A regional education authority is tendering for small teaching robots for its technical colleges, where students program motion that an ordinary car cannot make.
We want to bid with a four-wheel mecanum robot car kit, and need a design for it.

1. It drives forwards, sideways and diagonally, and turns on the spot, by the speeds of its four wheels alone.
2. It carries 2 kg on its deck, at 0.2 m/s or more. Without that load it weighs no more than 1.5 kg.
3. The supply is 12 V, and the four drives together take 17 W at rated load. One charge lasts a 50-minute lesson at that load.
4. It fits the colleges' storage tray, 300 x 300 mm inside and 120 mm deep.
5. It runs on hard, dry indoor floors that may be 2 mm out of flat under its wheels, with at least 8 mm free under the chassis.
6. It measures each wheel's travel in steps of 2 mm or finer.
7. The colleges' chargers suit ten-cell NiMH packs and end in a three-pin GX16 plug. Their computers connect by a USB type B lead.
8. One visible button cuts the power to all motors. A USB lead left plugged in must not drive them.
9. The battery stays in place in a 15 g knock.
10. A technician can change the battery, a wheel or a single roller with hand tools and no soldering.
11. Drives and boards stay in view for teaching.
12. We expect to sell 1,000 a year, at a works cost of at most 300 euros each.
13. We are a small sheet-metal and electronics maker. Tooling money covers dies and moulds only for pieces smaller than a hand, and assembly is by hand.

**Design reasoning**

**What each wheel must do**

The robot and its load come to about 3.5 kg, so a wheel carries about 9 N when the load sits in the middle. An uneven floor shifts load from one diagonal pair of wheels to the other. I therefore design each drive for 12 N.

Rolling drag at a tenth of the weight is about 3.5 N, and starting at 1 m/s² takes about as much again. Shared by four wheels of 30 mm radius, that is 7.0 x 0.03 / 4 = 0.05 N·m each. The upper limit is grip. With 45-degree rollers and a friction of 0.8, a wheel under 12 N slips at 12 x 0.8 x 0.71 x 0.03 = 0.20 N·m. A motor rated above that uses all the grip there is.

**Four drives inside a 300 mm tray**

Wheels of 60 mm stand at a wheelbase of 198 and a track of 222 mm. That makes the robot 198 + 60 = 258 mm long. Over the wheel screws it is 2 x (111 + 15.5 + 0.8 + 3) = 261 mm wide. Each motor lies on its wheel's axis, pointing inboard, and 33 mm remain between the rear shafts of opposite motors.

A common 37 mm gearmotor would be cheaper. It weighs about 200 g, though, and four would take more than half of the 1.5 kg. A 22 mm coreless gearmotor weighs 90 g. With the axle 14.5 mm above the deck, it clears the deck by 3.5 mm.

The bought motor has an 80:1 planetary head. It gives 0.24 N·m rated, 1.2 N·m stalled and 120 rpm unloaded at 12 V. The motor bridges are MOSFET ones that drop 0.5 V at most, which leaves 115 rpm and 1.15 N·m at stall. At full rated torque the speed is then 115 x (1 - 0.24/1.15) = 91 rpm, or 0.286 m/s. Diagonally two wheels stand still, and 0.286 x 0.71 = 0.20 m/s is left. Bipolar bridges drop up to 3 V and would leave 0.15 m/s there.

The motor's fuse, at up to 0.75 ohm, and the pack's fuse, plug, button and leads, at about 0.14 ohm, drop another 0.35 x 0.75 + 1.7 x 0.14 = 0.5 V. That takes 5 rpm and leaves 0.27 m/s, or 0.19 m/s diagonally. Steady diagonal driving with 2 kg on, though, asks each of the two driven wheels for only 3.5 x 0.71 x 0.03 / 2 = 0.04 N·m. At that torque they turn at 110 - 4 = 106 rpm, which gives 0.24 m/s diagonally.

The wheel overhangs the motor's face by 29 mm. At the limit of grip the angled rollers also push it at the floor, with 12 x 0.8 x 0.71 = 6.8 N along the shaft and as much across it. The output shaft's two bushes have their middles 2.8 mm apart, so the outer one bears (12 x 30.9 + 6.8 x 30) / 2.8 = 205 N upwards and 6.8 x 30.9 / 2.8 = 75 N across, together 218 N. On 4 x 2.2 mm that is 25 MPa. Sintered bronze can accept this only because the shaft's surface moves at 0.025 m/s or less, and its life is to be tested. Where its flat begins, the 4 mm shaft bends with 518 N·mm, which is about 100 MPa. An outboard bearing would relieve both, but it adds width and hides the wheel.

**A deck that twists instead of springs**

Four wheels on a stiff frame rock on an uneven floor, and a mecanum car with one light wheel drifts. Sprung arms cure that, at the price of pivots and more parts. A thin flat deck does enough here.

The deck is 230 x 175 x 2 mm of 5052 aluminium. Its torsion constant is 175 x 2³ / 3 = 467 mm⁴. A shift of 2.5 N per wheel twists it by 2.5 x 222 x 198 / (26,000 x 467) = 0.009 rad, which is 2 mm at a wheel. A 4 mm deck would need 20 N for the same 2 mm, and a wheel would lift.

In bending, 20 N at the middle gives 20 x 198 / 4 / 117 = 8.5 MPa. At a bracket's inner screws, a wheel at the limit of grip bends a strip 30 mm wide, less two holes, with (12 x 51 + 6.8 x 14.5) / 15.5 = 46 MPa. The deck is laser-cut, since a press tool for it is beyond our limit. It has no cover, so the drives and the upper board stay in view.

Four brackets, also of 2 mm 5052 aluminium, carry the motors. At 4,000 a year they earn a small progressive die. In steel they would weigh 0.06 kg more together. Aluminium is strong enough: at the lower face screws, a wheel at the limit of grip bends a bracket with (12 x 28 + 6.8 x 23.6) / 14 = 35 MPa. Even doubled at a hole's edge, that stays below the metal's fatigue strength of about 115 MPa. Their feet have drawn and tapped collars, so the M3 screws come up through the deck and need no nuts under the motors.

**Eight rollers and two plates**

Six rollers would save parts. To close a 60 mm circle on the same 24 mm orbit, their ends would shrink to 4.3 mm diameter, and the core inside is already 4 mm. Eight rollers, 29 mm long and crowned from 8 to 12 mm, keep the wheel round within 0.05 mm.

Two stamped plates of 1.2 mm aluminium hold the rollers on tabs bent to 45 degrees. Both plates of a wheel are the same piece, one turned over. Wheels of the other hand need mirrored plates, hence two dies. Like hands stand on the diagonals, which gives the sideways motion.

Each rubber roller is moulded on a brass core. The core turns on a 3 mm stainless journal tube with 0.6 mm of end play. A 2 mm axle and two lock nuts clamp both tabs on the journal with up to 0.1 / (0.2 x 0.002) = 250 N, so nothing turns on threads.

Between the plates sits a 30 mm drum, turned from 6061 bar and waisted to 16 mm between two 4 mm rims. Solid drums would weigh 27 g more each, or 0.11 kg on four wheels. A wheel screw tightened to 1 N·m pulls with 1,670 N, 3.5 mm outside the waist, and bends its third of a rim with 1,670 x 3.5 / 45 = 130 MPa. Flats on its spigots let a plate seat in only one bolt position. A separate hub enters from inboard with an oval drive of 13 x 10 mm, and an M4 screw draws it in. Its set screw locks on the shaft's flat between wheel and bracket, where a key reaches it.

**Counting on the fast shaft**

A two-bladed vane on the wheel shaft would give one pulse per 94 mm. On the motor's rear shaft the gearhead multiplies it: 2 x 80 = 160 pulses a wheel turn, or 188.5 / 160 = 1.2 mm each. The vane is moulded acetal, pressed on until its hub meets the rotor's ring. A moulded ABS housing clamps on the motor can and carries a small board with two light barriers.

**Supply, boards and stop**

Ten AA cells give 12 V and 1.8 Ah. At rated load the robot takes 1.7 A with its logic, so a charge lasts 1.8 / 1.7 = 1.06 hours. The pack lies under a foam pad, squeezed from 5 to 2.5 mm by a bent strap.

The controller drives the rear motors. An expansion board plugged on top drives the front ones, and stacking it saves 55 x 67 mm of deck. Each encoder board carries a resettable fuse that holds 0.5 A and trips at 1 A, which cuts off a jammed motor at 1.8 A.

Current runs from the pack through its fuse and a keyed plug to a red latching button rated 10 A, then to the controller. Four stalled motors and the logic draw 7.4 A. The charging socket joins on the pack's side of the button, so the pack charges with the robot off. Button and socket share one bent panel.

**Wires over an open deck**

Most of the red and black pairs run in a bundle, held by four ties above the deck. Four-wire flat leads go from the encoders to the expansion board. No cable crosses a moving joint. The loops reach about 90 mm above the floor.

**Building and mending it**

Wheels and drives are built apart. Each drive goes on the deck with four screws from below. The boards, switch panel, battery and strap follow from above, then the wheels and the harness.

A wheel comes off with one set screw, a roller with its axle nuts. The battery needs two strap screws with their nuts, its plug, and three cable ties cut and renewed, because its leads run in the bundle. Spare packs come with the fuse already spliced in. Changing a motor does need soldering, because I join its leads to the encoder board without a connector.

**Check against the brief**

1. Motion in all directions: met by the wheel layout; straightness sideways is to be tested.
2. Load of 2 kg: met for the deck's strength when it sits in the middle, with 46 MPa, or about 92 MPa at a hole's edge, against the same 115 MPa. Not shown for the motor shafts, where about 100 MPa reverses with every turn at the notch where the flat begins. The motor's maker must give the steel's fatigue strength; if that is too low, an outboard bearing must go in. A clear place for the load is missed. An open frame on three posts must provide it, above the wires, below 120 mm and without stiffening the deck. Its shape, its mass and post joints that let the deck twist are still to be worked out. Speed: met by calculation at 12 V, with 0.27 m/s forwards and sideways at rated torque, and 0.24 m/s diagonally at the torque that steady driving with 2 kg asks for. At rated torque only 0.19 m/s is left diagonally, and the pack runs down, so the diagonal speed is to be tested with 2 kg on at the end of a lesson. Below 0.2 m/s, the gearhead needs a faster ratio. Mass: missed, at an estimated 1.54 kg before the load frame is on, 1.46 kg for the pieces, about 0.06 kg for the wires and about 0.02 kg for the chips, USB socket and small parts on the boards, which the model leaves out. The deck must lose 0.04 kg and the load frame's own mass, and its twist, sag and stress must then be worked out again.
3. 12 V: met. Drive power: met, 4 x 0.35 A x 12 V = 16.8 W. Lesson: met on nominal capacity, 64 minutes; an aged pack is to be tested.
4. Tray: met, 258 x 261 x about 90 mm.
5. Floor: 2 mm by calculation, to be tested with the boards fitted. Clearance: 9.0 mm under the strap's screw tips without load. The loaded deck sags by about 1 mm, so the 8 mm is to be tested. As that leaves no margin, the strap, panel and board screws must be turned over, with 10.3 mm under their heads.
6. Travel steps: met, 1.2 mm.
7. Charger: the three-pin GX16 socket takes the plug, but only two of its pins are wired. Which pins carry plus and minus, and what the third does, is a question for the colleges. USB: to be tested; the type B socket belongs to the controller's circuit layout, which is not worked out here.
8. Stop: met for the button, which cuts the pack from both boards. USB is meant to feed only their logic, which is to be tested with the circuit layout.
9. Knock: 273 g at 15 g is 40 N. Across the robot the strap's legs stop the pack after 1.5 mm. Lengthwise the squeezed pad must hold it, which is to be tested. If the pack slips, the deck needs stops in front of it and behind it.
10. Hand-tool service: met for wheel, roller and battery, as the spare pack has its fuse fitted.
11. Open view: met for the drives and the upper board; that board covers about half of the controller. Whether this is open enough for teaching is a question for the buyer.
12. Cost: not costed, so the 300 euros are not shown. The flat laser-cut deck, the lack of springs and cover, and one bracket used four times serve it.
13. Tooling: met; every die and mould is for a small piece, and the widest stamped one, a wheel plate, stays within 60 mm.

Some weak spots remain. The axle nuts pass only 0.7 mm above the floor, and less where the rubber gives, so carpet is out. How far it gives under 12 N is still to be worked out; if the nuts could touch a hard floor, the rollers need harder rubber. There is no brake, so with its bridge off the robot is held only by gear friction. The deck has no clear platform or spare holes for the load, and a bulky one needs its own posts. That last one stands only until the load frame is in.

The model that follows has no load frame and no lighter deck yet, and its strap, panel and board screws still point down. Next come:

1. Load frame, with its post holes in the deck: holds up the release.
2. Lighter deck, weighed with the frame on, and the strap, panel and board screws turned over: hold up the release.
3. The buyer's answer on the half-hidden controller: holds up the release, as a no changes the layout of both boards.
4. Circuit layout of both boards with their MOSFET bridges, and of the encoder board with its fuse: holds up the release.
5. Works cost of parts and assembly at 1,000 a year: holds up the release.
6. Shaft strength, the rollers' give and the charger's pin order: hold up the release.

design.py (build123d, millimetres) builds the pieces and their assembly, and ends with product, the parts list, where each made piece names the folder of its shop programs. Its other words: bodies: what moves as one, the first standing still; joins: how the copies of a body hold; joints: a tree, each at 0 in the pose drawn; couples: gears, screws, belts and cables; rolls: how it runs on the floor; cables: drawn only; order: each copy with the way it comes from, and how far; show: about six seconds of the product at work; along: threaded on before the wire is fixed; carries: the load of its use; yearly: how many are made in a year; spec: the ratings, loads, sizes and flows of such a product; drives: what moves each axis; tools: tool points with their payload. Part 1 of 2:

FILE: design.py
"""Four-wheel mecanum robot car: four coreless gearmotors, a two-board controller and a NiMH pack on one open deck."""

import math

from build123d import *


# Deck. +x is the front, and the sockets face -y.
DECK_L, DECK_W, DECK_T, DECK_CORNER = 230, 175, 2, 1
DECK_TOP = 15.5
DECK_UNDER = DECK_TOP - DECK_T
WHEELBASE, TRACK = 198, 222
M2_CLEAR, M3_CLEAR, M4_CLEAR = 2.4, 3.4, 4.5
GRIP = 0.02  # the interference that holds a plug in its socket

# Wheel, about its own axis Z, which points outboard
WHEEL_D, WHEEL_W = 60, 31
AXLE_Z = WHEEL_D / 2
ROLLERS, ROLLER_ANGLE = 8, 45
ROLLER_D, ROLLER_END_D, ROLLER_L, ROLLER_EDGE = 12, 8, 29, 0.5  # round within 0.05, with the axle nuts 0.7 off the floor
ROLLER_ORBIT = (WHEEL_D - ROLLER_D) / 2
FLANGE_D, FLANGE_T = 5.5, 0.6  # the core's ends are rolled over after moulding, and take the roller's thrust
CORE_D, CORE_BORE, CORE_L = 4, 3.1, ROLLER_L + 2 * FLANGE_T
CORE_BLANK_L = round(CORE_L + 2 * FLANGE_T * (FLANGE_D ** 2 - CORE_D ** 2) / (CORE_D ** 2 - CORE_BORE ** 2), 1)
JOURNAL_D, JOURNAL_BORE, ROLLER_PLAY = 3, 2.1, 0.6  # the nuts clamp both tabs on this tube at 0.1 N m, and the core turns on it
TAB_SPAN = CORE_L + ROLLER_PLAY
PIN_D, PIN_L, PIN_THREAD, PIN_CHAMFER = 2, 40, 4.2, 0.25
PLATE_T, PLATE_BEND_R, PLATE_BORE = 1.2, 1.2, 16
BORE_FLAT = 7.3  # from the axis: a plate seats on the drum in one of the three bolt positions only
TAB_TIP_R, TAB_HOLE = 2.5, 2.1
SLOT_X, SLOT_Y, SLOT_R, SLOT_LEAN, ARM_CORNER = 18, 4.4, 1, 5, 3
BOLT_CIRCLE, BOLTS, BOLT_HOLE = 23, 3, 3.2
SPRING_WASHER_T = 0.8
ARM_OUT = ROLLER_ORBIT + TAB_TIP_R
ARM_IN = SLOT_X + SLOT_R
_SIN, _COS = math.sin(math.radians(ROLLER_ANGLE)), math.cos(math.radians(ROLLER_ANGLE))
_RISE = WHEEL_W / 2 - PLATE_T - PLATE_BEND_R
BEND_Y = (TAB_SPAN / 2 - PLATE_BEND_R - _RISE * _COS) / _SIN  # where an arm begins to bend
TAB_REACH = _RISE * _SIN - BEND_Y * _COS  # from the end of the bend to the hole

DRUM_D, DRUM_WAIST_D, DRUM_RIM = 30, 16, 4  # the bolts cross the waist in the open, from rim to rim
SPIGOT_D, SPIGOT_FLAT, SPIGOT_CHAMFER = PLATE_BORE - 0.2, BORE_FLAT - 0.1, 0.8
RECESS_D, RECESS_DEPTH = 10, 3.5
DRUM_BORE, DRUM_BORE_DEPTH = 8, 21
OVAL_L, OVAL_W, OVAL_H, OVAL_PLAY = 13, 10, 3, 0.1  # the drive between hub and drum
HUB_D, HUB_BOSS = 14, 7
HUB_STEM, STEM_D, STEM_CHAMFER = 20, DRUM_BORE - 0.05, 0.5
HUB_BORE, HUB_BORE_DEPTH, HUB_THREAD = 4, 13.5, 10
SET_SCREW_AT, SET_SCREW_ANGLE = 3.5, 180
EDGE = 0.3

# Gearmotor, about its own axis Z, outboard from the gearhead's face; Y is up
MOTOR_FACE_Y = 82
MOTOR_D, GEAR_FLATS = 22, 20.5
FACE_T, RING_L, ADAPTER_T, CAN_L, LID_T = 3, 15, 2, 29, 2
RING_END = -FACE_T - RING_L
CAN_FRONT = RING_END - ADAPTER_T
CAN_END = CAN_FRONT - CAN_L
MOTOR_END = CAN_END - LID_T
FLUTE_D, FLUTE_PITCH, FLUTE_DEPTH = 1.6, 8, 0.45
NOTCH_W, NOTCH_DEPTH, CAN_SEAM = 4, 0.4, 1.5  # the notches in face plate and adapter, and the seam of the can's end plate
PILOT_D, PILOT_H, FACE_CIRCLE = 8, 2, 18
SHAFT_D, SHAFT_L, SHAFT_FLAT, FLAT_L = 3.97, 19, 1.5, 14
BUSH_D, BUSH_L = 6, 2.2
MODULE, RING_TEETH, FAST_SUN, SLOW_SUN = 0.2, 72, 18, 24  # 5 x 4 x 4 = 80
FAST_RATIO, SLOW_RATIO = 1 + RING_TEETH / FAST_SUN, 1 + RING_TEETH / SLOW_SUN
GEAR_W, GEAR_GAP, CARRIER_T, STAGE_PITCH, PLANET_PIN = 3, 0.1, 1.5, 4.8, 2
STAGE_Z = [-5 - k * STAGE_PITCH for k in range(3)]  # the carriers' inboard faces, from the output back
ROTOR_D, ROTOR_END = 1.97, -65.5
ROTOR_RING_D, ROTOR_RING_END = 3.2, MOTOR_END - 1.5  # the ring that limits the rotor's end float
CAN_BORE, CUP_OUT, CUP_IN, MAGNET_D, TUBE_D, TUBE_BORE = 19.6, 19, 16.6, 16, 6, 4
TAG_X, TAG_Y, TAG_L = 6, 2.5, 2.5

# Motor bracket
BRACKET_W, BRACKET_T, BRACKET_BEND_R = 30, 2, 2
BRACKET_H, BRACKET_FOOT, BRACKET_CORNER, FOOT_CORNER = 27, 28, 5, 2
AXIS_H = AXLE_Z - DECK_TOP
FOOT_PITCH_X, FOOT_ROWS = 22, (6.5, 22)
COLLAR_H, COLLAR_D = 1.2, 3 + BRACKET_T
PILOT_HOLE, SINK_D = PILOT_D + 0.3, 4.5

# Encoder, in the gearmotor's frame
HOUSING_D, HOUSING_SEAT, HOUSING_BORE = 26, MOTOR_D + 0.2, 21
CLAMP_FRONT, CLAMP_REAR, WINDOW_REAR, HOUSING_REAR = -42, -48, -55, -63.5
CLAMP_Z = (CLAMP_FRONT + CLAMP_REAR) / 2
LUG_IN, LUG_OUT, LUG_H, SLIT, CLAMP_X, CLAMP_HOLE, CLAMP_WASHER_T = 10, 18, 12, 1.5, 15, 2.8, 0.5
HOUSING_TOP, WINDOW_X, DRAFT = 12, 8, 1
POSTS, POST_D, POST_HOLE, POST_DEPTH = [(-12, -51.5), (11, -58.5)], 5, 1.4, 5
VANE_Z, VANE_R, VANE_T, VANE_HUB_D, VANE_BORE = -58.5, 9.5, 1, 4.5, 1.95  # reamed, and 0.02 tight on the rotor's shaft
VANE_HUB_L = ROTOR_RING_END - VANE_Z + VANE_T / 2  # pressed on until the hub meets the rotor's ring
BARRIER_X, BARRIER_W, BARRIER_L, BARRIER_H, BARRIER_GAP = 3.2, 2.9, 5.5, 5.4, 3  # 1 clear on each side of the vane
SIGHT_W, SIGHT_L = 11, BARRIER_L + 1
ENC_L, ENC_W, ENC_T, ENC_HOLE = 33.5, 16, 1.2, 1.9
ENC_X0, ENC_Z0 = -19, -48.5  # the board's origin
ENC_HOLES = [(x - ENC_X0, ENC_Z0 - z) for x, z in POSTS]
ENC_SOCKET = (3.8, 11)
ENC_BARRIERS = [(s * BARRIER_X - ENC_X0, ENC_Z0 - VANE_Z) for s in (-1, 1)]
ENC_LEAD_PADS, ENC_TAG_PADS = [(31.5, 2.5), (31.5, 14)], [(28, 2.5), (28, 14)]
PH_PITCH, PH_L, PH_W, PH_H, PH_PLUG_OUT = 2, 7.6, 9.9, 4.8, 2.5  # JST PH, four poles

# Battery, ten IEC HR6 cells in two layers
CELL_D, CELL_L, SLEEVE_T, CELLS_ACROSS = 14.2, 50, 0.25, 5
PACK_X, PACK_Y = 35, 44
LINK_W, LINK_T, PACK_LEADS = 5, 0.3, [(19, 23), (23, 23)]  # the nickel strips, and where the leads start from them
PACK_H = 2 * (CELL_D + SLEEVE_T)
WRAP_L, WRAP_H, WRAP_T = 46, 22, 0.1  # the oval that the outer wrap leaves open at each end of the pack
PAD_L, PAD_W, PAD_T, PAD_CORNER, PAD_SQUEEZE = 52, 42, 5, 3, 2.5
PAD_SINK = 1.5  # of that squeeze, what the cells' crests press in from below
STRAP_W, STRAP_T, STRAP_BEND_R, STRAP_SPAN, STRAP_L, STRAP_HOLES = 30, 1.5, 1.5, 58, 86, 74
STRAP_H = PACK_H + PAD_T - PAD_SQUEEZE + STRAP_T

# Switch bracket
PANEL_X, PANEL_Y = 43, -68.5
PANEL_W, PANEL_H, PANEL_T, PANEL_BEND_R, PANEL_FOOT, PANEL_CUT = 60, 37.5, 2, 2, 19, 10
PANEL_HOLE, PANEL_PITCH, PANEL_HOLE_H = 16.4, 25, 22.5
PANEL_SCREWS, PANEL_SCREW_Y = 48, 12
BARREL_D = 16  # M16 x 1, on button and socket
BEZEL_D, BEZEL_H, CAP_D, CAP_H, BUTTON_STROKE = 18, 6.5, 15.5, 10, 3
BUTTON_BACK, BUTTON_TAGS = 26, [(-3, 3), (3, 3), (-3, -3), (3, -3)]
SOCKET_FRONT, SOCKET_BACK, SOCKET_PIN_R = 7.5, 8, 3.5  # GX16, three pins
INSERT_D, BEAD_D, BEAD_Z = 13, 12, -6  # a rolled bead holds the insert in the shell
TAG_D, TAG_OUT, SLEEVE_D, SLEEVE_L = 2.4, 5, 3.8, 19

# Boards, each from its corner nearest -x and -y. Arduino shield pattern: 2.54 pitch, rows 48.26 apart
BOARD_T, PITCH, ROW_SPAN, ROW_GAP = 1.6, 2.54, 48.26, 4.06
MAIN_X, MAIN_Y, MAIN_W, MAIN_L, MAIN_CORNER = -73.5, -76.5, 80, 88, 3
MAIN_HOLES, MAIN_HOLE = [(11.5, 15), (66.5, 6), (5, 84), (73, 84)], 3.2
SPACER_D, SPACER_H = 5, 6
SOCKET_H, BASE_H, POST_H, HEADER_PIN, HEADER_HOLE, JUMPER_H = 8.5, 2.5, 6, 0.64, 1, 14
DIGITAL_X, ROW_END = 14, 63
ANALOG_X = DIGITAL_X + ROW_SPAN
STACK = [  # poles, x, y of the middle: D0 to D7, D8 to AREF, A5 to A0, and the supply with 12 V at both its ends
    (8, DIGITAL_X, ROW_END - 3.5 * PITCH),
    (8, DIGITAL_X, ROW_END - 10.5 * PITCH - ROW_GAP),
    (6, ANALOG_X, ROW_END - 2.5 * PITCH),
    (8, ANALOG_X, ROW_END - 10.5 * PITCH),
]
MAIN_BLOCKS = {"J12": (3, 5, 25), "J15": (4, 5, 59)}  # rows, x, y of the three-pin blocks that carry a plug
MAIN_TERMINALS = {"J1": (2, 52, 84, 180), "J2": (4, 25, 84, 180), "J3": (2, 8.5, 4.5, 0)}  # poles, x, y, angle
SHIELD_DX, SHIELD_DY, SHIELD_W, SHIELD_L, SHIELD_CORNER = 9, 12.5, 55, 67, 0.6
LEFT_NOTCH, RIGHT_NOTCH, PLUG_CLEAR = (4, 13), (6, 7), 0.5  # plugs on the controller's ports stand this clear of the expansion board
SHIELD_STACK = [(n, x - SHIELD_DX, y - SHIELD_DY) for n, x, y in STACK]
SHIELD_BLOCKS = {"J12": (8, 10.5, SHIELD_STACK[0][2]), "J13": (6, 45.5, 40), "J14": (3, 10.5, 58.5)}
SHIELD_TERMINALS = {"J1": (4, 27, 63, 180), "J2": (2, 14, 4, 0), "J3": (2, 49.5, 4, 0)}
TERMINAL_PITCH, TERMINAL_W, TERMINAL_H, ENTRY_H = 5, 7.6, 10, 3.5
MAIN_Z = DECK_TOP + SPACER_H
SHIELD_Z = MAIN_Z + BOARD_T + SOCKET_H + BASE_H

# Harness
POWER_D, RIBBON_D, PATCH_D, TAG_WIRE_D = 2.4, 1.3, 1.4, 0.9
PLUG_AT, PLUG_WAY, PLUG_L, PLUG_W, PLUG_H, PLUG_PITCH = (-65, 38, 50), (-9, 41, -12), 45, 10, 13, 6  # Tamiya, two poles
FUSE_AT, FUSE_WAY, FUSE_L, FUSE_W, FUSE_T = (55, 24.5, 62), (30, -4, -16), 30, 13, 4  # the pack's fuse, sleeved with its splices
TIE_W, TIE_T, TIE_HEAD = 2.5, 0.9, 4.5
TRUNK_LOOP, RIBBON_LOOP, FOLD_LOOP = (11, 11), (5.6, 1.7), (6.2, 4.4)  # inside the ties
PLUG_WELL, JUMPER_WELL, PH_WELL, ENTRY_DEPTH = 4, 2, 1, 5  # how deep the wires go in

UP = (Align.CENTER, Align.CENTER, Align.MIN)
DOWN = (Align.CENTER, Align.CENTER, Align.MAX)
CORNERS = [(1, -1), (1, 1), (-1, 1), (-1, -1)]  # front right, front left, rear left, rear right
WHEEL_ANGLES = [20, 83, 133, 111]

FOOT_HOLES = [(s * FOOT_PITCH_X / 2, y) for s in (-1, 1) for y in FOOT_ROWS]
BRACKET_SCREWS = [(a * WHEELBASE / 2 + x, b * (MOTOR_FACE_Y - y)) for a, b in CORNERS for x, y in FOOT_HOLES]
BOARD_SCREWS = [(MAIN_X + x, MAIN_Y + y) for x, y in MAIN_HOLES]
STRAP_SCREWS = [(PACK_X, PACK_Y + s * STRAP_HOLES / 2) for s in (-1, 1)]
SWITCH_SCREWS = [(PANEL_X + s * PANEL_SCREWS / 2, PANEL_Y + PANEL_SCREW_Y) for s in (-1, 1)]
DECK_NUTS = BOARD_SCREWS + STRAP_SCREWS + SWITCH_SCREWS
DECK_HOLES = BRACKET_SCREWS + DECK_NUTS


def polar(radius, angle):
    return radius * math.cos(math.radians(angle)), radius * math.sin(math.radians(angle))


def turned(x, y, angle):
    c, s = polar(1, angle)
    return x * c - y * s, x * s + y * c


def rod(d, z0, z1, at=((0, 0),), mode=Mode.ADD):
    """Adds or cuts a round bar from z0 to z1 at each place, in the piece that is being built."""
    with Locations(*[(x, y, min(z0, z1)) for x, y in at]):
        Cylinder(d / 2, abs(z1 - z0), align=UP, mode=mode)


def lathed(profile):
    """The half section (radius, z) of a round piece."""
    with BuildSketch(Plane.XZ) as section:
        with BuildLine():
            Polyline(*profile, close=True)
        make_face()
    return section.sketch


def folded(points, t, radius):
    """The section of a bent sheet, from the corners (y, z) of its middle line."""
    with BuildSketch(Plane.YZ) as section:
        with BuildLine():
            FilletPolyline(*points, radius=radius + t / 2)
        trace(line_width=t)
    return section.sketch


def rounded(corners, plane=Plane.XY):
    """An outline from its corners (x, y) or (x, y, radius)."""
    with BuildSketch(plane) as outline:
        with BuildLine():
            Polyline(*[c[:2] for c in corners], close=True)
        make_face()
        for x, y, radius in (c for c in corners if len(c) > 2):
            fillet(outline.vertices().sort_by_distance((x, y, 0))[0], radius)
    return outline.sketch


# Chassis


def make_deck():
    with BuildPart() as deck:
        with BuildSketch():
            RectangleRounded(DECK_L, DECK_W, DECK_CORNER)
            with Locations(*DECK_HOLES):
                Circle(M3_CLEAR / 2, mode=Mode.SUBTRACT)
        extrude(amount=DECK_T)
    return deck.part


FACE_HOLES = [polar(FACE_CIRCLE / 2, 45 + 90 * k) for k in range(4)]


def make_motor_bracket():
    """The foot lies on z = 0 and runs to +y from the motor's face at y = 0."""
    t = BRACKET_T
    with BuildPart() as bracket:
        extrude(folded([(-t / 2, BRACKET_H), (-t / 2, t / 2), (BRACKET_FOOT - t, t / 2)], t, BRACKET_BEND_R), BRACKET_W / 2, both=True)
        fillet(bracket.edges().filter_by(Axis.Y).group_by(Axis.Z)[-1], BRACKET_CORNER)
        fillet(bracket.edges().filter_by(Axis.Z).group_by(Axis.Y)[-1], FOOT_CORNER)
        rod(COLLAR_D, t, t + COLLAR_H, FOOT_HOLES)
        rod(3, 0, t + COLLAR_H, FOOT_HOLES, Mode.SUBTRACT)
        with Locations(Plane.XZ.offset(t) * Pos(0, AXIS_H)):
            Hole(PILOT_HOLE / 2, t)
            with Locations(*FACE_HOLES):
                CounterSinkHole(M2_CLEAR / 2, SINK_D / 2, t, 90)
    return bracket.part


def make_battery_strap():
    t = STRAP_T
    foot, wall, top = STRAP_L / 2, (STRAP_SPAN - t) / 2, STRAP_H - t / 2
    with BuildPart() as strap:
        extrude(folded([(-foot, t / 2), (-wall, t / 2), (-wall, top), (wall, top), (wall, t / 2), (foot, t / 2)], t, STRAP_BEND_R), STRAP_W / 2, both=True)
        ends = strap.edges().filter_by(Axis.Z).group_by(Axis.Y)
        fillet(ends[0] + ends[-1], DECK_CORNER)
        rod(M3_CLEAR, 0, t, [(0, s * STRAP_HOLES / 2) for s in (-1, 1)], Mode.SUBTRACT)
    return strap.part


def make_switch_bracket():
    """The panel's front is y = 0, and the foot runs to +y."""
    t = PANEL_T
    with BuildPart() as panel:
        extrude(folded([(t / 2, PANEL_H), (t / 2, t / 2), (PANEL_FOOT, t / 2)], t, PANEL_BEND_R), PANEL_W / 2, both=True)
        chamfer(panel.edges().filter_by(Axis.Y).group_by(Axis.Z)[-1], PANEL_CUT)
        fillet(panel.edges().filter_by(Axis.Z).group_by(Axis.Y)[-1], DECK_CORNER)
        rod(M3_CLEAR, 0, t, [(s * PANEL_SCREWS / 2, PANEL_SCREW_Y) for s in (-1, 1)], Mode.SUBTRACT)
        with Locations(Plane.XZ * Pos(0, PANEL_HOLE_H)):
            with GridLocations(PANEL_PITCH, 0, 2, 1):
                Hole(PANEL_HOLE / 2, t)
    return panel.part


def make_foam_pad():
    with BuildPart() as pad:
        with BuildSketch():
            RectangleRounded(PAD_L, PAD_W, PAD_CORNER)
        extrude(amount=PAD_T)
    return pad.part


# Wheel


ARM_STEP = 360 / ROLLERS
TAB_LEAN = math.atan2(ROLLER_ORBIT - ARM_IN, TAB_REACH) - math.asin(TAB_TIP_R / math.hypot(ROLLER_ORBIT - ARM_IN, TAB_REACH))
TAB_OUTLINE = [(ARM_OUT, 0), (ARM_OUT, (ARM_OUT - ARM_IN) / math.tan(TAB_LEAN), TAB_TIP_R), (ARM_IN, 0)]
SLOT_BACK = (SLOT_X - polar(SLOT_R, SLOT_LEAN)[0], SLOT_Y - polar(SLOT_R, SLOT_LEAN)[1])  # where the next arm's long edge begins
ARM_ROOT = turned(*SLOT_BACK, -ARM_STEP)
SHOULDER = (ARM_OUT, ARM_ROOT[1] + (ARM_OUT - ARM_ROOT[0]) * math.tan(math.radians(90 + SLOT_LEAN - ARM_STEP)))
BOLT_HOLES = [polar(BOLT_CIRCLE / 2, k * 360 / BOLTS) for k in range(BOLTS)]


def make_left_plate():
    """The outer face lies on z = 0, and the tabs rise toward the rollers."""
    bend_axis = Axis((0, BEND_Y, PLATE_T + PLATE_BEND_R), (1, 0, 0))
    tab_plane = Plane(Pos(bend_axis.position) * Rot(ROLLER_ANGLE, 0, 0) * Pos(0, 0, -PLATE_T - PLATE_BEND_R))
    with BuildPart() as arm:
        with BuildSketch() as outline:
            with BuildLine():
                Polyline(SLOT_BACK, (0, 0), ARM_ROOT, SHOULDER, (ARM_OUT, BEND_Y), (ARM_IN, BEND_Y), (ARM_IN, SLOT_Y))
                ThreePointArc((ARM_IN, SLOT_Y), (SLOT_X, SLOT_Y - SLOT_R), SLOT_BACK)
            make_face()
            fillet(outline.vertices().sort_by_distance((*SHOULDER, 0))[0], ARM_CORNER)
        extrude(amount=PLATE_T, dir=(0, 0, 1))
        revolve(arm.faces().filter_by(Axis.Y).sort_by(Axis.Y)[-1], bend_axis, ROLLER_ANGLE)
        extrude(rounded(TAB_OUTLINE, tab_plane), PLATE_T, dir=tab_plane.z_dir)
        with Locations(tab_plane.offset(PLATE_T) * Pos(ROLLER_ORBIT, TAB_REACH)):
            Hole(TAB_HOLE / 2, PLATE_T)
    with BuildPart() as plate:
        with PolarLocations(0, ROLLERS):
            add(arm.part)
        with BuildSketch():
            Circle(PLATE_BORE / 2)
            split(bisect_by=Plane.YZ.offset(BORE_FLAT), keep=Keep.BOTTOM)
        extrude(amount=PLATE_T, mode=Mode.SUBTRACT)
        rod(BOLT_HOLE, 0, PLATE_T, BOLT_HOLES, Mode.SUBTRACT)
    return plate.part


def make_right_plate():
    left = make_left_plate()
    with BuildPart() as plate:
        add(left)
        mirror(about=Plane.XZ, mode=Mode.REPLACE)
    return plate.part


def make_drum():
    """The inboard spigot's face is z = 0."""
    r, s, c, t, w = DRUM_D / 2, SPIGOT_D / 2, SPIGOT_CHAMFER, PLATE_T, WHEEL_W
    waist, rim = DRUM_WAIST_D / 2, PLATE_T + DRUM_RIM
    point = DRUM_BORE_DEPTH + (DRUM_BORE - M4_CLEAR) / 2 * math.tan(math.radians(20))
    with BuildPart() as drum:
        revolve(lathed([
            (DRUM_BORE / 2, 0), (s - EDGE, 0), (s, EDGE), (s, t), (r - EDGE, t), (r, t + EDGE), (r, rim), (waist, rim), (waist, w - rim), (r, w - rim), (r, w - t - EDGE), (r - EDGE, w - t), (s, w - t), (s, w - c), (s - c, w),
            (RECESS_D / 2 + EDGE, w), (RECESS_D / 2, w - EDGE), (RECESS_D / 2, w - RECESS_DEPTH), (M4_CLEAR / 2, w - RECESS_DEPTH), (M4_CLEAR / 2, point), (DRUM_BORE / 2, DRUM_BORE_DEPTH),
        ]), Axis.Z)
        rod(BOLT_HOLE, 0, w, BOLT_HOLES, Mode.SUBTRACT)
        with Locations((SPIGOT_FLAT, 0, 0), (SPIGOT_FLAT, 0, w - t)):  # the flats that clock the plates
            Box(s, SPIGOT_D, t, align=(Align.MIN, Align.CENTER, Align.MIN), mode=Mode.SUBTRACT)
        with BuildSketch():
            SlotOverall(OVAL_L, OVAL_W)
        extrude(amount=OVAL_H + EDGE, mode=Mode.SUBTRACT)
        chamfer(drum.faces().sort_by(Axis.Z)[0].inner_wires()[0].edges(), EDGE)
    return drum.part


def make_hub():
    """The shoulder that meets the drum is z = 0; the motor's shaft enters from below."""
    r, s, b = HUB_D / 2, STEM_D / 2, HUB_BORE / 2
    floor, tapped, core = HUB_BORE_DEPTH - HUB_BOSS, HUB_STEM - HUB_THREAD, 3.3 / 2
    with BuildPart() as hub:
        revolve(lathed([(0, -HUB_BOSS), (r - EDGE, -HUB_BOSS), (r, EDGE - HUB_BOSS), (r, 0), (s, 0), (s, HUB_STEM - STEM_CHAMFER), (s - STEM_CHAMFER, HUB_STEM), (0, HUB_STEM)]), Axis.Z)
        with BuildSketch():
            SlotOverall(OVAL_L - OVAL_PLAY, OVAL_W - OVAL_PLAY)
        extrude(amount=OVAL_H)
        revolve(lathed([(0, -HUB_BOSS), (b + EDGE, -HUB_BOSS), (b, EDGE - HUB_BOSS), (b, floor), (core, floor), (core, tapped), (2, tapped), (2, HUB_STEM), (0, HUB_STEM)]), Axis.Z, mode=Mode.SUBTRACT)
        with Locations(Rot(0, 0, SET_SCREW_ANGLE) * Pos(r, 0, -SET_SCREW_AT) * Rot(0, 90, 0)):
            Hole(3 / 2, r)
    return hub.part


def make_roller():
    """Crowned so that the eight rollers together roll as a circle."""
    half, end = ROLLER_L / 2, ROLLER_END_D / 2
    with BuildPart() as roller:
        with BuildSketch(Plane.XZ) as section:
            with BuildLine():
                ThreePointArc((end, -half), (ROLLER_D / 2, 0), (end, half))
                Polyline((end, half), (CORE_D / 2, half), (CORE_D / 2, -half), (end, -half))
            make_face()
            fillet(section.vertices().group_by(Axis.X)[-1], ROLLER_EDGE)
        revolve(axis=Axis.Z)
    return roller.part


def make_core_blank():
    """The plain tube that holds as much brass as the core with its rims."""
    with BuildPart() as blank:
        Cylinder(CORE_D / 2, CORE_BLANK_L)
        Hole(CORE_BORE / 2)
    return blank.part


def make_roller_core():
    with BuildPart() as core:
        Cylinder(CORE_D / 2, CORE_L)
        for side in (-1, 1):
            rod(FLANGE_D, side * ROLLER_L / 2, side * CORE_L / 2)
        Hole(CORE_BORE / 2)
    return core.part


def make_roller_journal():
    with BuildPart() as journal:
        Cylinder(JOURNAL_D / 2, TAB_SPAN)
        Hole(JOURNAL_BORE / 2)
    return journal.part


def make_roller_axle():
    with BuildPart() as axle:
        Cylinder(PIN_D / 2, PIN_L)
        chamfer(axle.edges().filter_by(GeomType.CIRCLE), PIN_CHAMFER)
    return axle.part




def gear_d(teeth):
    return MODULE * teeth - GEAR_GAP


def planet_places(sun):
    return [polar(MODULE * (RING_TEETH + sun) / 4, 90 + 120 * k) for k in range(3)]


def gearhead_section(z):
    with BuildSketch(Plane.XY.offset(z)) as section:
        Circle(MOTOR_D / 2)
        Rectangle(GEAR_FLATS, GEAR_FLATS, mode=Mode.INTERSECT)
    return section.sketch


FLUTES = [turned((GEAR_FLATS + FLUTE_D) / 2 - FLUTE_DEPTH, s * FLUTE_PITCH / 2, 90 * k) for k in range(4) for s in (-1, 1)]


def notches(z, wide, long):
    """Cuts a notch into each of the gearhead's four corners, from z inboard, in the piece that is being built."""
    with Locations((0, 0, z)):
        with PolarLocations(MOTOR_D / 2, 4, start_angle=45):
            Box(2 * NOTCH_DEPTH, wide, long, align=DOWN, mode=Mode.SUBTRACT)


def make_gearhead_face():
    with BuildPart() as face:
        extrude(gearhead_section(0), -FACE_T)
        notches(0, NOTCH_W, FACE_T / 2)
        rod(PILOT_D, 0, PILOT_H)
        rod(BUSH_D, -FACE_T, PILOT_H, mode=Mode.SUBTRACT)
        rod(2, -FACE_T, 0, FACE_HOLES, Mode.SUBTRACT)
    return face.part


def make_output_bush():
    with BuildPart() as bush:
        Cylinder(BUSH_D / 2, BUSH_L, align=UP)
        Hole(4.02 / 2)
    return bush.part


def make_ring_gear():
    with BuildPart() as ring:
        extrude(gearhead_section(-FACE_T), -RING_L)
        rod(FLUTE_D, -FACE_T, RING_END, FLUTES, Mode.SUBTRACT)
        rod(MODULE * RING_TEETH, -FACE_T, RING_END, mode=Mode.SUBTRACT)
        rod(2.2, -FACE_T, -FACE_T - 1.5, FACE_HOLES, Mode.SUBTRACT)
    return ring.part


def make_gearhead_adapter():
    with BuildPart() as adapter:
        extrude(gearhead_section(RING_END), -ADAPTER_T)
        rod(FLUTE_D, RING_END, CAN_FRONT, FLUTES, Mode.SUBTRACT)
        notches(RING_END - ADAPTER_T / 4, NOTCH_W, ADAPTER_T / 2)
        rod(7, RING_END, CAN_FRONT, mode=Mode.SUBTRACT)
    return adapter.part


def make_planet(sun):
    with BuildPart() as planet:
        Cylinder(gear_d((RING_TEETH - sun) / 2) / 2, GEAR_W, align=DOWN)
        Hole(PLANET_PIN / 2)
    return planet.part


def make_fast_planet():
    return make_planet(FAST_SUN)


def make_slow_planet():
    return make_planet(SLOW_SUN)


def make_carrier(z, sun):
    """A disc with three planet pins behind it, and the next stage's sun in front."""
    with BuildPart() as carrier:
        rod(gear_d(RING_TEETH), z, z + CARRIER_T)
        rod(PLANET_PIN, z, z - GEAR_W - GEAR_GAP, planet_places(sun))
        rod(gear_d(SLOW_SUN), z, z + STAGE_PITCH - GEAR_GAP)
    return carrier.part


def make_first_carrier():
    return make_carrier(STAGE_Z[2], FAST_SUN)


def make_second_carrier():
    return make_carrier(STAGE_Z[1], SLOW_SUN)


def make_output_shaft():
    z = STAGE_Z[0]
    with BuildPart() as shaft:
        rod(SHAFT_D, z, SHAFT_L)
        chamfer(shaft.edges().sort_by(Axis.Z)[-1], EDGE)
        rod(gear_d(RING_TEETH), z, z + CARRIER_T)
        rod(BUSH_D - 0.5, z, -FACE_T - 0.05)
        rod(PLANET_PIN, z, z - GEAR_W - GEAR_GAP, planet_places(SLOW_SUN))
        rod(BUSH_D, PILOT_H + 0.05, PILOT_H + 0.65)  # the retaining clip
        with Locations(Rot(0, 0, SET_SCREW_ANGLE) * Pos(SHAFT_FLAT, 0, SHAFT_L)):
            Box(SHAFT_D, SHAFT_D, FLAT_L, align=(Align.MIN, Align.CENTER, Align.MAX), mode=Mode.SUBTRACT)
    return shaft.part


TUBE_END = CAN_END + 6.5


def make_motor_can():
    with BuildPart() as can:
        revolve(lathed([
            (TUBE_BORE / 2, CAN_FRONT + 1), (3.5, CAN_FRONT + 1), (3.5, CAN_FRONT), (MOTOR_D / 2 - 0.5, CAN_FRONT), (MOTOR_D / 2, CAN_FRONT - 0.5), (MOTOR_D / 2, CAN_END), (CAN_BORE / 2, CAN_END),
            (CAN_BORE / 2, CAN_FRONT - 2), (TUBE_D / 2, CAN_FRONT - 2), (TUBE_D / 2, TUBE_END), (TUBE_BORE / 2, TUBE_END),
        ]), Axis.Z)
        seam = CAN_FRONT - CAN_SEAM
        revolve(lathed([(MOTOR_D / 2, seam + 0.2), (MOTOR_D / 2 - 0.2, seam), (MOTOR_D / 2, seam - 0.2)]), Axis.Z, mode=Mode.SUBTRACT)
        notches(CAN_FRONT, 1, CAN_SEAM)  # where the end plate is staked
    return can.part


def make_magnet():
    with BuildPart() as magnet:
        rod(MAGNET_D, CAN_FRONT - 3, TUBE_END)
        rod(TUBE_D, CAN_FRONT, TUBE_END, mode=Mode.SUBTRACT)
    return magnet.part


def make_rotor_bush():
    with BuildPart() as bush:
        Cylinder(TUBE_BORE / 2, BUSH_L, align=UP)
        Hole(2.02 / 2)
    return bush.part


def make_rotor_shaft():
    with BuildPart() as shaft:
        rod(ROTOR_D, ROTOR_END, STAGE_Z[2] - GEAR_GAP)
        chamfer(shaft.edges().sort_by(Axis.Z)[0], 0.2)
        rod(ROTOR_RING_D, ROTOR_RING_END, MOTOR_END - GEAR_GAP)
        rod(gear_d(FAST_SUN), CAN_FRONT + 1 + GEAR_GAP, STAGE_Z[2] - GEAR_GAP)
    return shaft.part


def make_winding():
    """The self-supporting cup, its disc and the commutator."""
    mouth, disc = CAN_FRONT - 2.5, TUBE_END - GEAR_GAP
    with BuildPart() as winding:
        revolve(lathed([
            (ROTOR_D / 2, disc), (2, disc), (2, disc - 0.5), (CUP_IN / 2, disc - 0.5), (CUP_IN / 2, mouth),
            (CUP_OUT / 2, mouth), (CUP_OUT / 2, disc - 2), (2, disc - 2), (2, CAN_END + 0.5), (ROTOR_D / 2, CAN_END + 0.5),
        ]), Axis.Z)
    return winding.part


def make_brush_lid():
    with BuildPart() as lid:
        rod(MOTOR_D, CAN_END, MOTOR_END)
        rod(CAN_BORE, CAN_END, CAN_END + 0.3)
        with Locations((0, 0, CAN_END)):
            with GridLocations(0, 4.6, 1, 2):
                Box(10, 0.5, 3, align=UP)  # the brushes
        with Locations((TAG_X, 0, MOTOR_END)):
            with GridLocations(0, 2 * TAG_Y, 1, 2):
                Box(1.8, 0.5, TAG_L, align=DOWN)
        Hole(2.4 / 2)
    return lid.part


# Encoder


def housing_bore():
    """The seat for the motor's can, and the cup behind it."""
    lean = (MOTOR_END - HOUSING_REAR) * math.tan(math.radians(DRAFT))
    seat, cup = HOUSING_SEAT / 2, HOUSING_BORE / 2
    with BuildPart() as front:
        revolve(lathed([(0, CLAMP_FRONT), (seat + 0.5, CLAMP_FRONT), (seat, CLAMP_FRONT - 0.5), (seat, MOTOR_END), (0, MOTOR_END)]), Axis.Z)
    with BuildPart() as rear:
        revolve(lathed([(0, MOTOR_END), (cup, MOTOR_END), (cup + lean, HOUSING_REAR), (0, HOUSING_REAR)]), Axis.Z)
    return front.part, rear.part


def make_encoder_housing():
    r = HOUSING_D / 2
    lean = r * math.tan(math.radians(DRAFT))
    bores = housing_bore()
    with BuildPart() as housing:
        rod(HOUSING_D, CLAMP_FRONT, HOUSING_REAR)
        with Locations((0, HOUSING_TOP, CLAMP_REAR)):  # the flat that the board lies on
            Box(HOUSING_D, r, HOUSING_D, align=(Align.CENTER, Align.MIN, Align.MAX), mode=Mode.SUBTRACT)
        with BuildSketch(Plane.YZ.offset(WINDOW_X)):  # the window for the motor's wires, which also frees the clamp
            Polygon((0, CLAMP_REAR), (-r, CLAMP_REAR + lean), (-r, WINDOW_REAR - lean), (0, WINDOW_REAR), (r, WINDOW_REAR - lean), (r, CLAMP_REAR + lean), align=None)
        extrude(amount=r, mode=Mode.SUBTRACT)
        with BuildSketch(Plane.XZ):  # the clamp's lug
            with Locations((LUG_IN, CLAMP_REAR)):
                Rectangle(LUG_OUT - LUG_IN, CLAMP_FRONT - CLAMP_REAR + 1, align=Align.MIN)
        extrude(amount=LUG_H / 2, both=True, taper=DRAFT)
        split(bisect_by=Plane.XY.offset(CLAMP_FRONT), keep=Keep.BOTTOM)
        with BuildSketch(Plane.XZ):
            with Locations(*POSTS):
                Circle(POST_D / 2)
        extrude(amount=HOUSING_TOP, dir=(0, 1, 0), taper=DRAFT)
        add(bores, mode=Mode.SUBTRACT)
        with Locations((LUG_IN, 0, CLAMP_Z)):
            Box(LUG_OUT, SLIT, CLAMP_FRONT - CLAMP_REAR + 1, align=(Align.MIN, Align.CENTER, Align.CENTER), mode=Mode.SUBTRACT)
        with BuildSketch(Plane.XZ):
            with Locations((CLAMP_X, CLAMP_Z)):
                Circle(CLAMP_HOLE / 2)
        extrude(amount=LUG_H, both=True, taper=-DRAFT, mode=Mode.SUBTRACT)
        with BuildSketch(Plane.XZ.offset(-HOUSING_TOP)):
            with Locations(*POSTS):
                Circle(POST_HOLE / 2)
        extrude(amount=POST_DEPTH, taper=DRAFT, mode=Mode.SUBTRACT)
        with BuildSketch(Plane.XZ):  # the opening for the light barriers
            with Locations((0, VANE_Z)):
                RectangleRounded(SIGHT_W, SIGHT_L, 0.8)
        extrude(amount=-HOUSING_TOP, mode=Mode.SUBTRACT)
    return housing.part


def make_encoder_vane():
    """Two blades of a quarter turn each: two pulses a turn."""
    with BuildPart() as vane:
        with BuildSketch():
            Circle(VANE_R)
            with PolarLocations(0, 2, start_angle=45):
                Rectangle(VANE_R, VANE_R, align=Align.MIN, mode=Mode.SUBTRACT)
            Circle(VANE_HUB_D / 2)
        extrude(amount=VANE_T)
        with BuildSketch(Plane.XY.offset(VANE_T)):
            Circle(VANE_HUB_D / 2)
        extrude(amount=VANE_HUB_L - VANE_T, taper=DRAFT)
        with Locations((0, 0, VANE_HUB_L)):
            CounterSinkHole(VANE_BORE / 2, VANE_BORE / 2 + EDGE, counter_sink_angle=60)
    return vane.part


def make_encoder_board():
    with BuildPart() as board:
        Box(ENC_L, ENC_W, ENC_T, align=Align.MIN)
        rod(ENC_HOLE, 0, ENC_T, ENC_HOLES, Mode.SUBTRACT)
    return board.part


def make_light_barrier():
    with BuildPart() as barrier:
        Box(BARRIER_W, BARRIER_L, BARRIER_H, align=DOWN)
        with Locations((0, 0, -1.5)):
            Box(BARRIER_W, BARRIER_GAP, BARRIER_H, align=DOWN, mode=Mode.SUBTRACT)
    return barrier.part


PH_ROOM = (PH_L - 2.5, PH_W - 1.2, PH_H - 1.4)


def make_encoder_socket():
    """Its mouth faces -x."""
    with BuildPart() as socket:
        Box(PH_L, PH_W, PH_H, align=UP)
        with Locations((-PH_L / 2, 0, PH_H / 2)):
            Box(*PH_ROOM, align=(Align.MIN, Align.CENTER, Align.CENTER), mode=Mode.SUBTRACT)
            with Locations((0, 0, PH_H / 4)):
                Box(3, 3, PH_H / 2, align=(Align.MIN, Align.CENTER, Align.CENTER), mode=Mode.SUBTRACT)  # the keyway
    return socket.part


def make_encoder_plug():
    with BuildPart() as plug:
        with Locations((-PH_L / 2, 0, PH_H / 2)):
            Box(PH_ROOM[0], PH_ROOM[1] + GRIP, PH_ROOM[2], align=(Align.MIN, Align.CENTER, Align.CENTER))
            Box(PH_PLUG_OUT, PH_W, PH_H - 0.4, align=(Align.MAX, Align.CENTER, Align.CENTER))
            Box(2.8, 2.8, PH_H / 2 - 0.2, align=(Align.MIN, Align.CENTER, Align.MIN))  # the key
        with Locations(Plane.YZ.offset(-PH_L / 2 - PH_PLUG_OUT) * Pos(0, PH_H / 2)):
            with GridLocations(PH_PITCH, 0, 4, 1):
                Box(1.4, 1.8, PH_WELL, align=UP, mode=Mode.SUBTRACT)
    return plug.part


# Boards and their connectors


def make_controller():
    with BuildPart() as board:
        with BuildSketch():
            RectangleRounded(MAIN_W, MAIN_L, MAIN_CORNER, align=Align.MIN)
            with Locations(*MAIN_HOLES):
                Circle(MAIN_HOLE / 2, mode=Mode.SUBTRACT)
        extrude(amount=BOARD_T)
    return board.part


SHIELD_OUTLINE = [
    (0, 0), (SHIELD_W, 0),
    (SHIELD_W, SHIELD_L - RIGHT_NOTCH[1]), (SHIELD_W - RIGHT_NOTCH[0], SHIELD_L - RIGHT_NOTCH[1]), (SHIELD_W - RIGHT_NOTCH[0], SHIELD_L),
    (LEFT_NOTCH[0], SHIELD_L), (LEFT_NOTCH[0], SHIELD_L - LEFT_NOTCH[1]), (0, SHIELD_L - LEFT_NOTCH[1]),
]


def make_expansion_board():
    with BuildPart() as board:
        extrude(rounded([(x, y, SHIELD_CORNER) for x, y in SHIELD_OUTLINE]), BOARD_T, dir=(0, 0, 1))
    return board.part


def make_spacer():
    with BuildPart() as spacer:
        Cylinder(SPACER_D / 2, SPACER_H, align=UP)
        Hole(MAIN_HOLE / 2)
    return spacer.part


def make_socket_strip(poles, across=1, height=SOCKET_H):
    with BuildPart() as strip:
        Box(across * PITCH, poles * PITCH, height, align=UP)
        with GridLocations(PITCH, PITCH, across, poles):
            with Locations((0, 0, height)):
                Box(HEADER_PIN - GRIP, HEADER_PIN, POST_H + 0.5, align=DOWN, mode=Mode.SUBTRACT)
    return strip.part


def make_pin_strip(poles, across=1):
    with BuildPart() as strip:
        Box(across * PITCH, poles * PITCH, BASE_H, align=UP)
        with GridLocations(PITCH, PITCH, across, poles):
            Box(HEADER_PIN, HEADER_PIN, BASE_H + POST_H, align=UP)
    return strip.part


def make_jumper_plug(across, poles):
    """A crimp housing of 2.54 pitch; z = 0 is its wire end."""
    housing = make_socket_strip(poles, across, JUMPER_H)
    with BuildPart() as plug:
        add(housing)
        with GridLocations(PITCH, PITCH, across, poles):
            Box(1.7, 1.7, JUMPER_WELL, align=UP, mode=Mode.SUBTRACT)
    return plug.part


def make_terminal(poles):
    """The wires enter from -y."""
    w = TERMINAL_W / 2
    with BuildPart() as block:
        with BuildSketch(Plane.YZ):
            Polygon((-w, 0), (w, 0), (w, 6), (w - 1.4, TERMINAL_H), (1.4 - w, TERMINAL_H), (-w, 6), align=None)
        extrude(amount=poles * TERMINAL_PITCH / 2 + 0.2, both=True)
        with GridLocations(TERMINAL_PITCH, 0, poles, 1):
            with Locations((0, 0, TERMINAL_H)):
                Hole(3.6 / 2, 1.2)
                Box(3.4, 0.7, 2, align=DOWN, mode=Mode.SUBTRACT)  # the screw's slot
            with Locations((0, -w, ENTRY_H)):
                Box(3.2, ENTRY_DEPTH, 3.4, align=(Align.CENTER, Align.MIN, Align.CENTER), mode=Mode.SUBTRACT)
    return block.part


# Supply. Button and socket stand with the panel's front on z = 0

CELL_PLACES = [((k - (CELLS_ACROSS - 1) / 2) * CELL_D, SLEEVE_T + (layer + 0.5) * CELL_D) for layer in range(2) for k in range(CELLS_ACROSS)]
SERIES = [PACK_LEADS[0], *[CELL_PLACES[k] for k in (8, 7, 6, 5, 0, 1, 2, 3, 4, 9)], PACK_LEADS[1]]
PACK_END = CELL_L / 2 + LINK_T


def pack_section(d):
    with BuildSketch(Plane.XZ) as section:
        with Locations(*CELL_PLACES):
            Circle(d / 2)
        with Locations((0, PACK_H / 2)):
            Rectangle((CELLS_ACROSS - 1) * CELL_D, CELL_D + d - 3)
            Rectangle((CELLS_ACROSS - 1) * CELL_D + d - 4.5, CELL_D)
    return section.sketch


def make_battery_sleeve():
    with BuildPart() as mouths:
        with BuildSketch(Plane.YZ):
            with Locations((0, PACK_H / 2)):
                Ellipse(WRAP_L / 2, WRAP_H / 2)
        extrude(amount=CELLS_ACROSS * CELL_D, both=True)
        extrude(pack_section(CELL_D + 2 * (SLEEVE_T - WRAP_T)), CELL_L, both=True, mode=Mode.SUBTRACT)
    with BuildPart() as sleeve:
        extrude(pack_section(CELL_D + 2 * SLEEVE_T), CELL_L / 2 + 1, both=True)
        fillet([e for end in sleeve.faces().filter_by(Axis.Y) for e in end.edges()], 0.6)
        add(mouths.part, mode=Mode.SUBTRACT)
        extrude(pack_section(CELL_D - 0.1), PACK_END, both=True, mode=Mode.SUBTRACT)
        with BuildSketch(Plane.XZ):
            with Locations(*PACK_LEADS):
                Circle(POWER_D / 2 + 0.2)
        extrude(amount=CELL_L, mode=Mode.SUBTRACT)
    return sleeve.part


def make_cells():
    """Ten cells, welded in series by nickel strips on alternate ends"""
    with BuildPart() as cells:
        with BuildSketch(Plane.XZ):
            with Locations(*CELL_PLACES):
                Circle(CELL_D / 2 - 0.05)
        extrude(amount=CELL_L / 2, both=True)
        for k, ends in enumerate(zip(SERIES, SERIES[1:])):
            side = -1 if k % 2 else 1
            with BuildSketch(Plane.XZ.offset(side * CELL_L / 2)):
                SlotArc(Edge.make_line(*ends), POWER_D + 0.8 if set(ends) & set(PACK_LEADS) else LINK_W)
            extrude(amount=side * LINK_T)
    return cells.part


FUSE_LEADS = [((k - 1.5) * (POWER_D + 0.2), 0) for k in range(4)]


def make_pack_fuse():
    """The leads from the cells and to the plug all enter at z = 0."""
    with BuildPart() as fuse:
        with BuildSketch():
            RectangleRounded(FUSE_W, FUSE_T, 1.5)
        extrude(amount=FUSE_L)
        chamfer(fuse.faces().sort_by(Axis.Z)[-1].edges(), 1)
        rod(POWER_D + 0.1, 0, PLUG_WELL, FUSE_LEADS, Mode.SUBTRACT)
    return fuse.part


def make_button_body():
    with BuildPart() as body:
        rod(BEZEL_D, 0, BEZEL_H)
        chamfer(body.edges().sort_by(Axis.Z)[-1], EDGE)
        rod(BARREL_D, 0, -12)
        rod(BARREL_D - 1, 0, -BUTTON_BACK + 3)
        rod(CAP_D + 0.2, 1, BEZEL_H, mode=Mode.SUBTRACT)
        with Locations((0, 0, -BUTTON_BACK + 8)):
            Box(BARREL_D, 5, 4, align=DOWN, mode=Mode.SUBTRACT)  # the windows that the contact block catches in
            Box(BARREL_D - 4, 5, 5, align=DOWN, mode=Mode.SUBTRACT)
    return body.part


def make_button_contacts():
    with BuildPart() as block:
        rod(BARREL_D - 2, -BUTTON_BACK + 3, -BUTTON_BACK)
        with Locations((0, 0, -BUTTON_BACK + 8)):
            Box(BARREL_D - 1, 5, 4, align=DOWN)
            Box(BARREL_D - 4, 5, 5, align=DOWN)
        rod(TAG_D, -BUTTON_BACK, -BUTTON_BACK - TAG_OUT, BUTTON_TAGS)
    return block.part


def make_button_cap():
    with BuildPart() as cap:
        rod(CAP_D, 1 + BUTTON_STROKE, CAP_H)
        fillet(cap.edges().sort_by(Axis.Z)[-1], 0.8)
    return cap.part


def make_button_nut():
    with BuildPart() as nut:
        with BuildSketch():
            Circle(19.5 / 2)
            with PolarLocations(10, 12):
                Circle(1, mode=Mode.SUBTRACT)
            Circle(BARREL_D / 2, mode=Mode.SUBTRACT)
        extrude(amount=8)
    return nut.part


SOCKET_PINS = [polar(SOCKET_PIN_R, angle) for angle in (30, 150, 270)]


def make_socket_shell():
    with BuildPart() as shell:
        rod(18.5, 0, 1.5)
        rod(BARREL_D - 0.4, 0, SOCKET_FRONT)
        for k in range(5):  # the thread for the plug's ring
            with Locations((0, 0, SOCKET_FRONT - 0.8 - k)):
                Torus(BARREL_D / 2 - 0.1, 0.35, mode=Mode.SUBTRACT)
        rod(BARREL_D, 0, -SOCKET_BACK)
        rod(INSERT_D, BEAD_Z + 1, SOCKET_FRONT, mode=Mode.SUBTRACT)
        rod(INSERT_D, -SOCKET_BACK, BEAD_Z, mode=Mode.SUBTRACT)
        Hole(BEAD_D / 2)
    return shell.part


def make_socket_insert():
    with BuildPart() as insert:
        rod(INSERT_D, BEAD_Z + 1, SOCKET_FRONT - 0.3)
        rod(BEAD_D, BEAD_Z, BEAD_Z + 1)
        rod(INSERT_D, -SOCKET_BACK, BEAD_Z)
        rod(12.2, 0, SOCKET_FRONT, mode=Mode.SUBTRACT)
        rod(TAG_D - GRIP, -SOCKET_BACK, 0, SOCKET_PINS, Mode.SUBTRACT)
    return insert.part


def make_socket_pin():
    with BuildPart() as pin:
        rod(TAG_D, -SOCKET_BACK - TAG_OUT, SOCKET_FRONT - 1)
        fillet(pin.edges().sort_by(Axis.Z)[-1], 0.8)
    return pin.part


def make_socket_nut():
    return make_nut(BARREL_D, 19, 3)


def make_sleeve():
    with BuildPart() as sleeve:
        Cylinder(SLEEVE_D / 2, SLEEVE_L, align=DOWN)
        Hole(TAG_D / 2)
    return sleeve.part


PLUG_POLES = [(0, s * PLUG_PITCH / 2) for s in (1, -1)]


def plug_nose(grip=0):
    """Square round the plus pole and rounded round the minus pole, so that it goes in one way only."""
    x, y = PLUG_W / 2 - 1 + grip / 2, PLUG_H / 2 - 1
    return rounded([(-x, -y, 3), (x, -y, 3), (x, y), (-x, y)], Plane.XY.offset(PLUG_L * 0.3))


def make_harness_plug():
    """The shroud, from its wire end at z = 0."""
    with BuildPart() as plug:
        with BuildSketch():
            RectangleRounded(PLUG_W, PLUG_H, 1)
        extrude(amount=PLUG_L * 0.6)
        extrude(plug_nose(), PLUG_L, dir=(0, 0, 1), mode=Mode.SUBTRACT)
        with Locations((0, PLUG_H / 2, 4)):
            Box(4, 2, 18, align=(Align.CENTER, Align.MIN, Align.MIN))  # the latch
        rod(5.2, 0, PLUG_WELL, PLUG_POLES, Mode.SUBTRACT)
    return plug.part


def make_battery_plug():
    with BuildPart() as plug:
        with BuildSketch(Plane.XY.offset(PLUG_L * 0.6)):
            RectangleRounded(PLUG_W, PLUG_H, 1)
        extrude(amount=PLUG_L * 0.4)
        extrude(plug_nose(GRIP), PLUG_L * 0.3, dir=(0, 0, 1))
        rod(5.2, PLUG_L - PLUG_WELL, PLUG_L, PLUG_POLES, Mode.SUBTRACT)
    return plug.part


def make_tie(wide, high):
    """Drawn tight about Z, with its head on +x."""
    with BuildSketch() as loop:
        if wide == high:
            Circle(wide / 2)
        else:
            RectangleRounded(wide, high, 0.8)
    with BuildPart() as tie:
        with BuildSketch():
            add(loop.sketch)
            offset(amount=TIE_T)
        extrude(amount=TIE_W / 2, both=True)
        with BuildSketch():
            with Locations((wide / 2 + TIE_HEAD / 2, 0)):
                RectangleRounded(TIE_HEAD, TIE_HEAD, 0.8)
        extrude(amount=TIE_HEAD / 2, both=True)
        extrude(loop.sketch, TIE_HEAD, both=True, mode=Mode.SUBTRACT)
    return tie.part


# Standard parts


def make_screw(d, length, head, key, depth):
    """head: its half section (radius, z) from the shank outward; key: across the flats of the socket, or none for a cross recess."""
    top = head[-1][1]
    with BuildPart() as screw:
        revolve(lathed([(0, -length), (0.38 * d, -length), (d / 2, 0.12 * d - length), *head, (0, top)]), Axis.Z)
        with BuildSketch(Plane.XY.offset(top)):
            if key:
                RegularPolygon(key / 2, 6, major_radius=False)
            else:
                Rectangle(d, d / 4)
                Rectangle(d / 4, d)
        extrude(amount=-depth, mode=Mode.SUBTRACT)
    return screw.part

def make_cap_screw(d, length, head_d, key):
    return make_screw(d, length, [(d / 2, 0), (head_d / 2, 0), (head_d / 2, 0.9 * d), (head_d / 2 - 0.1 * d, d)], key, 0.55 * d)


def make_pan_screw(d, length, head_d, high):
    return make_screw(d, length, [(d / 2, 0), (head_d / 2, 0), (head_d / 2, 0.45 * high), (0.43 * head_d, 0.8 * high), (0.29 * head_d, high)], None, 0.6 * high)


def make_face_screw():
    return make_screw(2, 5, [(1, 1 - SINK_D / 2), (SINK_D / 2, 0)], 1.3, 0.9)


def make_set_screw():
    return make_screw(3, 5, [(1.5, 0)], 1.5, 2)


def make_nut(d, flats, high, collar=0):
    corner = flats / math.sqrt(3)
    bevel = (corner - flats / 2) * 0.8
    with BuildPart() as nut:
        with BuildSketch():
            RegularPolygon(corner, 6)
        extrude(amount=high)
        revolve(lathed([(0, 0), (flats / 2 - 0.01, 0), (corner + 0.01, bevel), (corner + 0.01, high - bevel), (flats / 2 - 0.01, high), (0, high)]), Axis.Z, mode=Mode.INTERSECT)
        if collar:
            with Locations((0, 0, high)):
                Cone(0.475 * flats, 0.4 * flats, collar, align=UP)
        Hole(d / 2)
    return nut.part


def make_washer(bore, d, t):
    with BuildPart() as washer:
        Cylinder(d / 2, t, align=UP)
        Hole(bore / 2)
    return washer.part


# Places

FLIP = Rot(180, 0, 0)
HANDS = [a * b for a, b in CORNERS]  # 1: right-hand rollers
FRAMES = [Pos(a * WHEELBASE / 2, b * MOTOR_FACE_Y, DECK_TOP) * Rot(0, 0, 90 + 90 * b) for a, b in CORNERS]
MOTORS = [frame * Pos(0, 0, AXIS_H) * Rot(90, 0, 0) for frame in FRAMES]
SHAFTS = [motor * Rot(0, 0, angle) for motor, angle in zip(MOTORS, WHEEL_ANGLES)]
WHEELS = [shaft * Pos(0, 0, TRACK / 2 - MOTOR_FACE_Y) for shaft in SHAFTS]
INBOARD = Pos(0, 0, -WHEEL_W / 2)
ROLLER_PLACES = [wheel * Rot(0, 0, k * ARM_STEP) * Pos(ROLLER_ORBIT, 0, 0) * Rot(-hand * ROLLER_ANGLE, 0, 0) for wheel, hand in zip(WHEELS, HANDS) for k in range(ROLLERS)]
WHEEL_WASHERS = [wheel * Pos(x, y, WHEEL_W / 2) for wheel in WHEELS for x, y in BOLT_HOLES]
DECK_WASHERS = [Pos(x, y, DECK_UNDER) * FLIP for x, y in DECK_HOLES]
ENCODERS = [motor * Pos(ENC_X0, HOUSING_TOP, ENC_Z0) * Rot(-90, 0, 0) for motor in MOTORS]
ENC_SOCKETS = [board * Pos(*ENC_SOCKET, ENC_T) for board in ENCODERS]
MAIN = Pos(MAIN_X, MAIN_Y, MAIN_Z)
SHIELD = Pos(MAIN_X + SHIELD_DX, MAIN_Y + SHIELD_DY, SHIELD_Z)
PACK_PLACE = Pos(PACK_X, PACK_Y, DECK_TOP)
BUTTON, SOCKET = (Pos(PANEL_X + s * PANEL_PITCH / 2, PANEL_Y, DECK_TOP + PANEL_HOLE_H) * Rot(90, 0, 0) for s in (-1, 1))
PLUG = Location(Plane(PLUG_AT, x_dir=Vector(0, 0, 1).cross(Vector(PLUG_WAY)), z_dir=PLUG_WAY))
FUSE = Location(Plane(FUSE_AT, x_dir=Vector(0, 0, 1).cross(Vector(FUSE_WAY)), z_dir=FUSE_WAY))
TERMINALS = {
    (board, name): place * Pos(x, y, BOARD_T) * Rot(0, 0, angle)
    for board, place, rows in (("main", MAIN, MAIN_TERMINALS), ("shield", SHIELD, SHIELD_TERMINALS))
    for name, (_, x, y, angle) in rows.items()
}


def block(board, blocks, name):
    return board * Pos(*blocks[name][1:], BOARD_T)


def jumper(place, column, row):
    """A crimp housing pushed down on a pin block, so many pitches from the block's middle."""
    return place * Pos(column * PITCH, row * PITCH, BASE_H + JUMPER_H) * FLIP


RIBBON_PLUGS = [jumper(block(SHIELD, SHIELD_BLOCKS, "J12"), 0, -1), *[jumper(block(SHIELD, SHIELD_BLOCKS, "J13"), 0, row) for row in (2, 0, -2)]]
PATCH_PLUGS = [
    jumper(block(MAIN, MAIN_BLOCKS, "J12"), 1, 0.5), jumper(block(MAIN, MAIN_BLOCKS, "J15"), 1, -1),
    jumper(block(SHIELD, SHIELD_BLOCKS, "J14"), -1, -0.5), jumper(block(SHIELD, SHIELD_BLOCKS, "J14"), 1, -0.5),
]
SLEEVES = [*[BUTTON * Pos(x, y, -BUTTON_BACK) for x, y in BUTTON_TAGS], *[SOCKET * Pos(x, y, -SOCKET_BACK) for x, y in SOCKET_PINS[:2]]]


def spot(place, x=0, y=0, z=0):
    return (place * Pos(x, y, z)).position


def way(place, x=0, y=0, z=1):
    return spot(place, x, y, z) - spot(place)


# Harness. A run is a set of wires that lie side by side along one middle line, from gate to gate.
# A gate is a terminal or a tie: (the wires' places, their heading, how far they run straight).

RED, INK, IVORY, AZURE = "#d8242c plastic", "#18181a plastic", "#f0f2f6 plastic", "#78aee0 plastic"
PAIR, FLAT = [RED, INK], [IVORY, IVORY, IVORY, "#d4e2f4 plastic"]
FAN = 22  # over this length the wires part to their own poles


def gate(place, spots, heading, straight=0):
    return [spot(place, *p) for p in spots], way(place, *heading).normalized(), straight
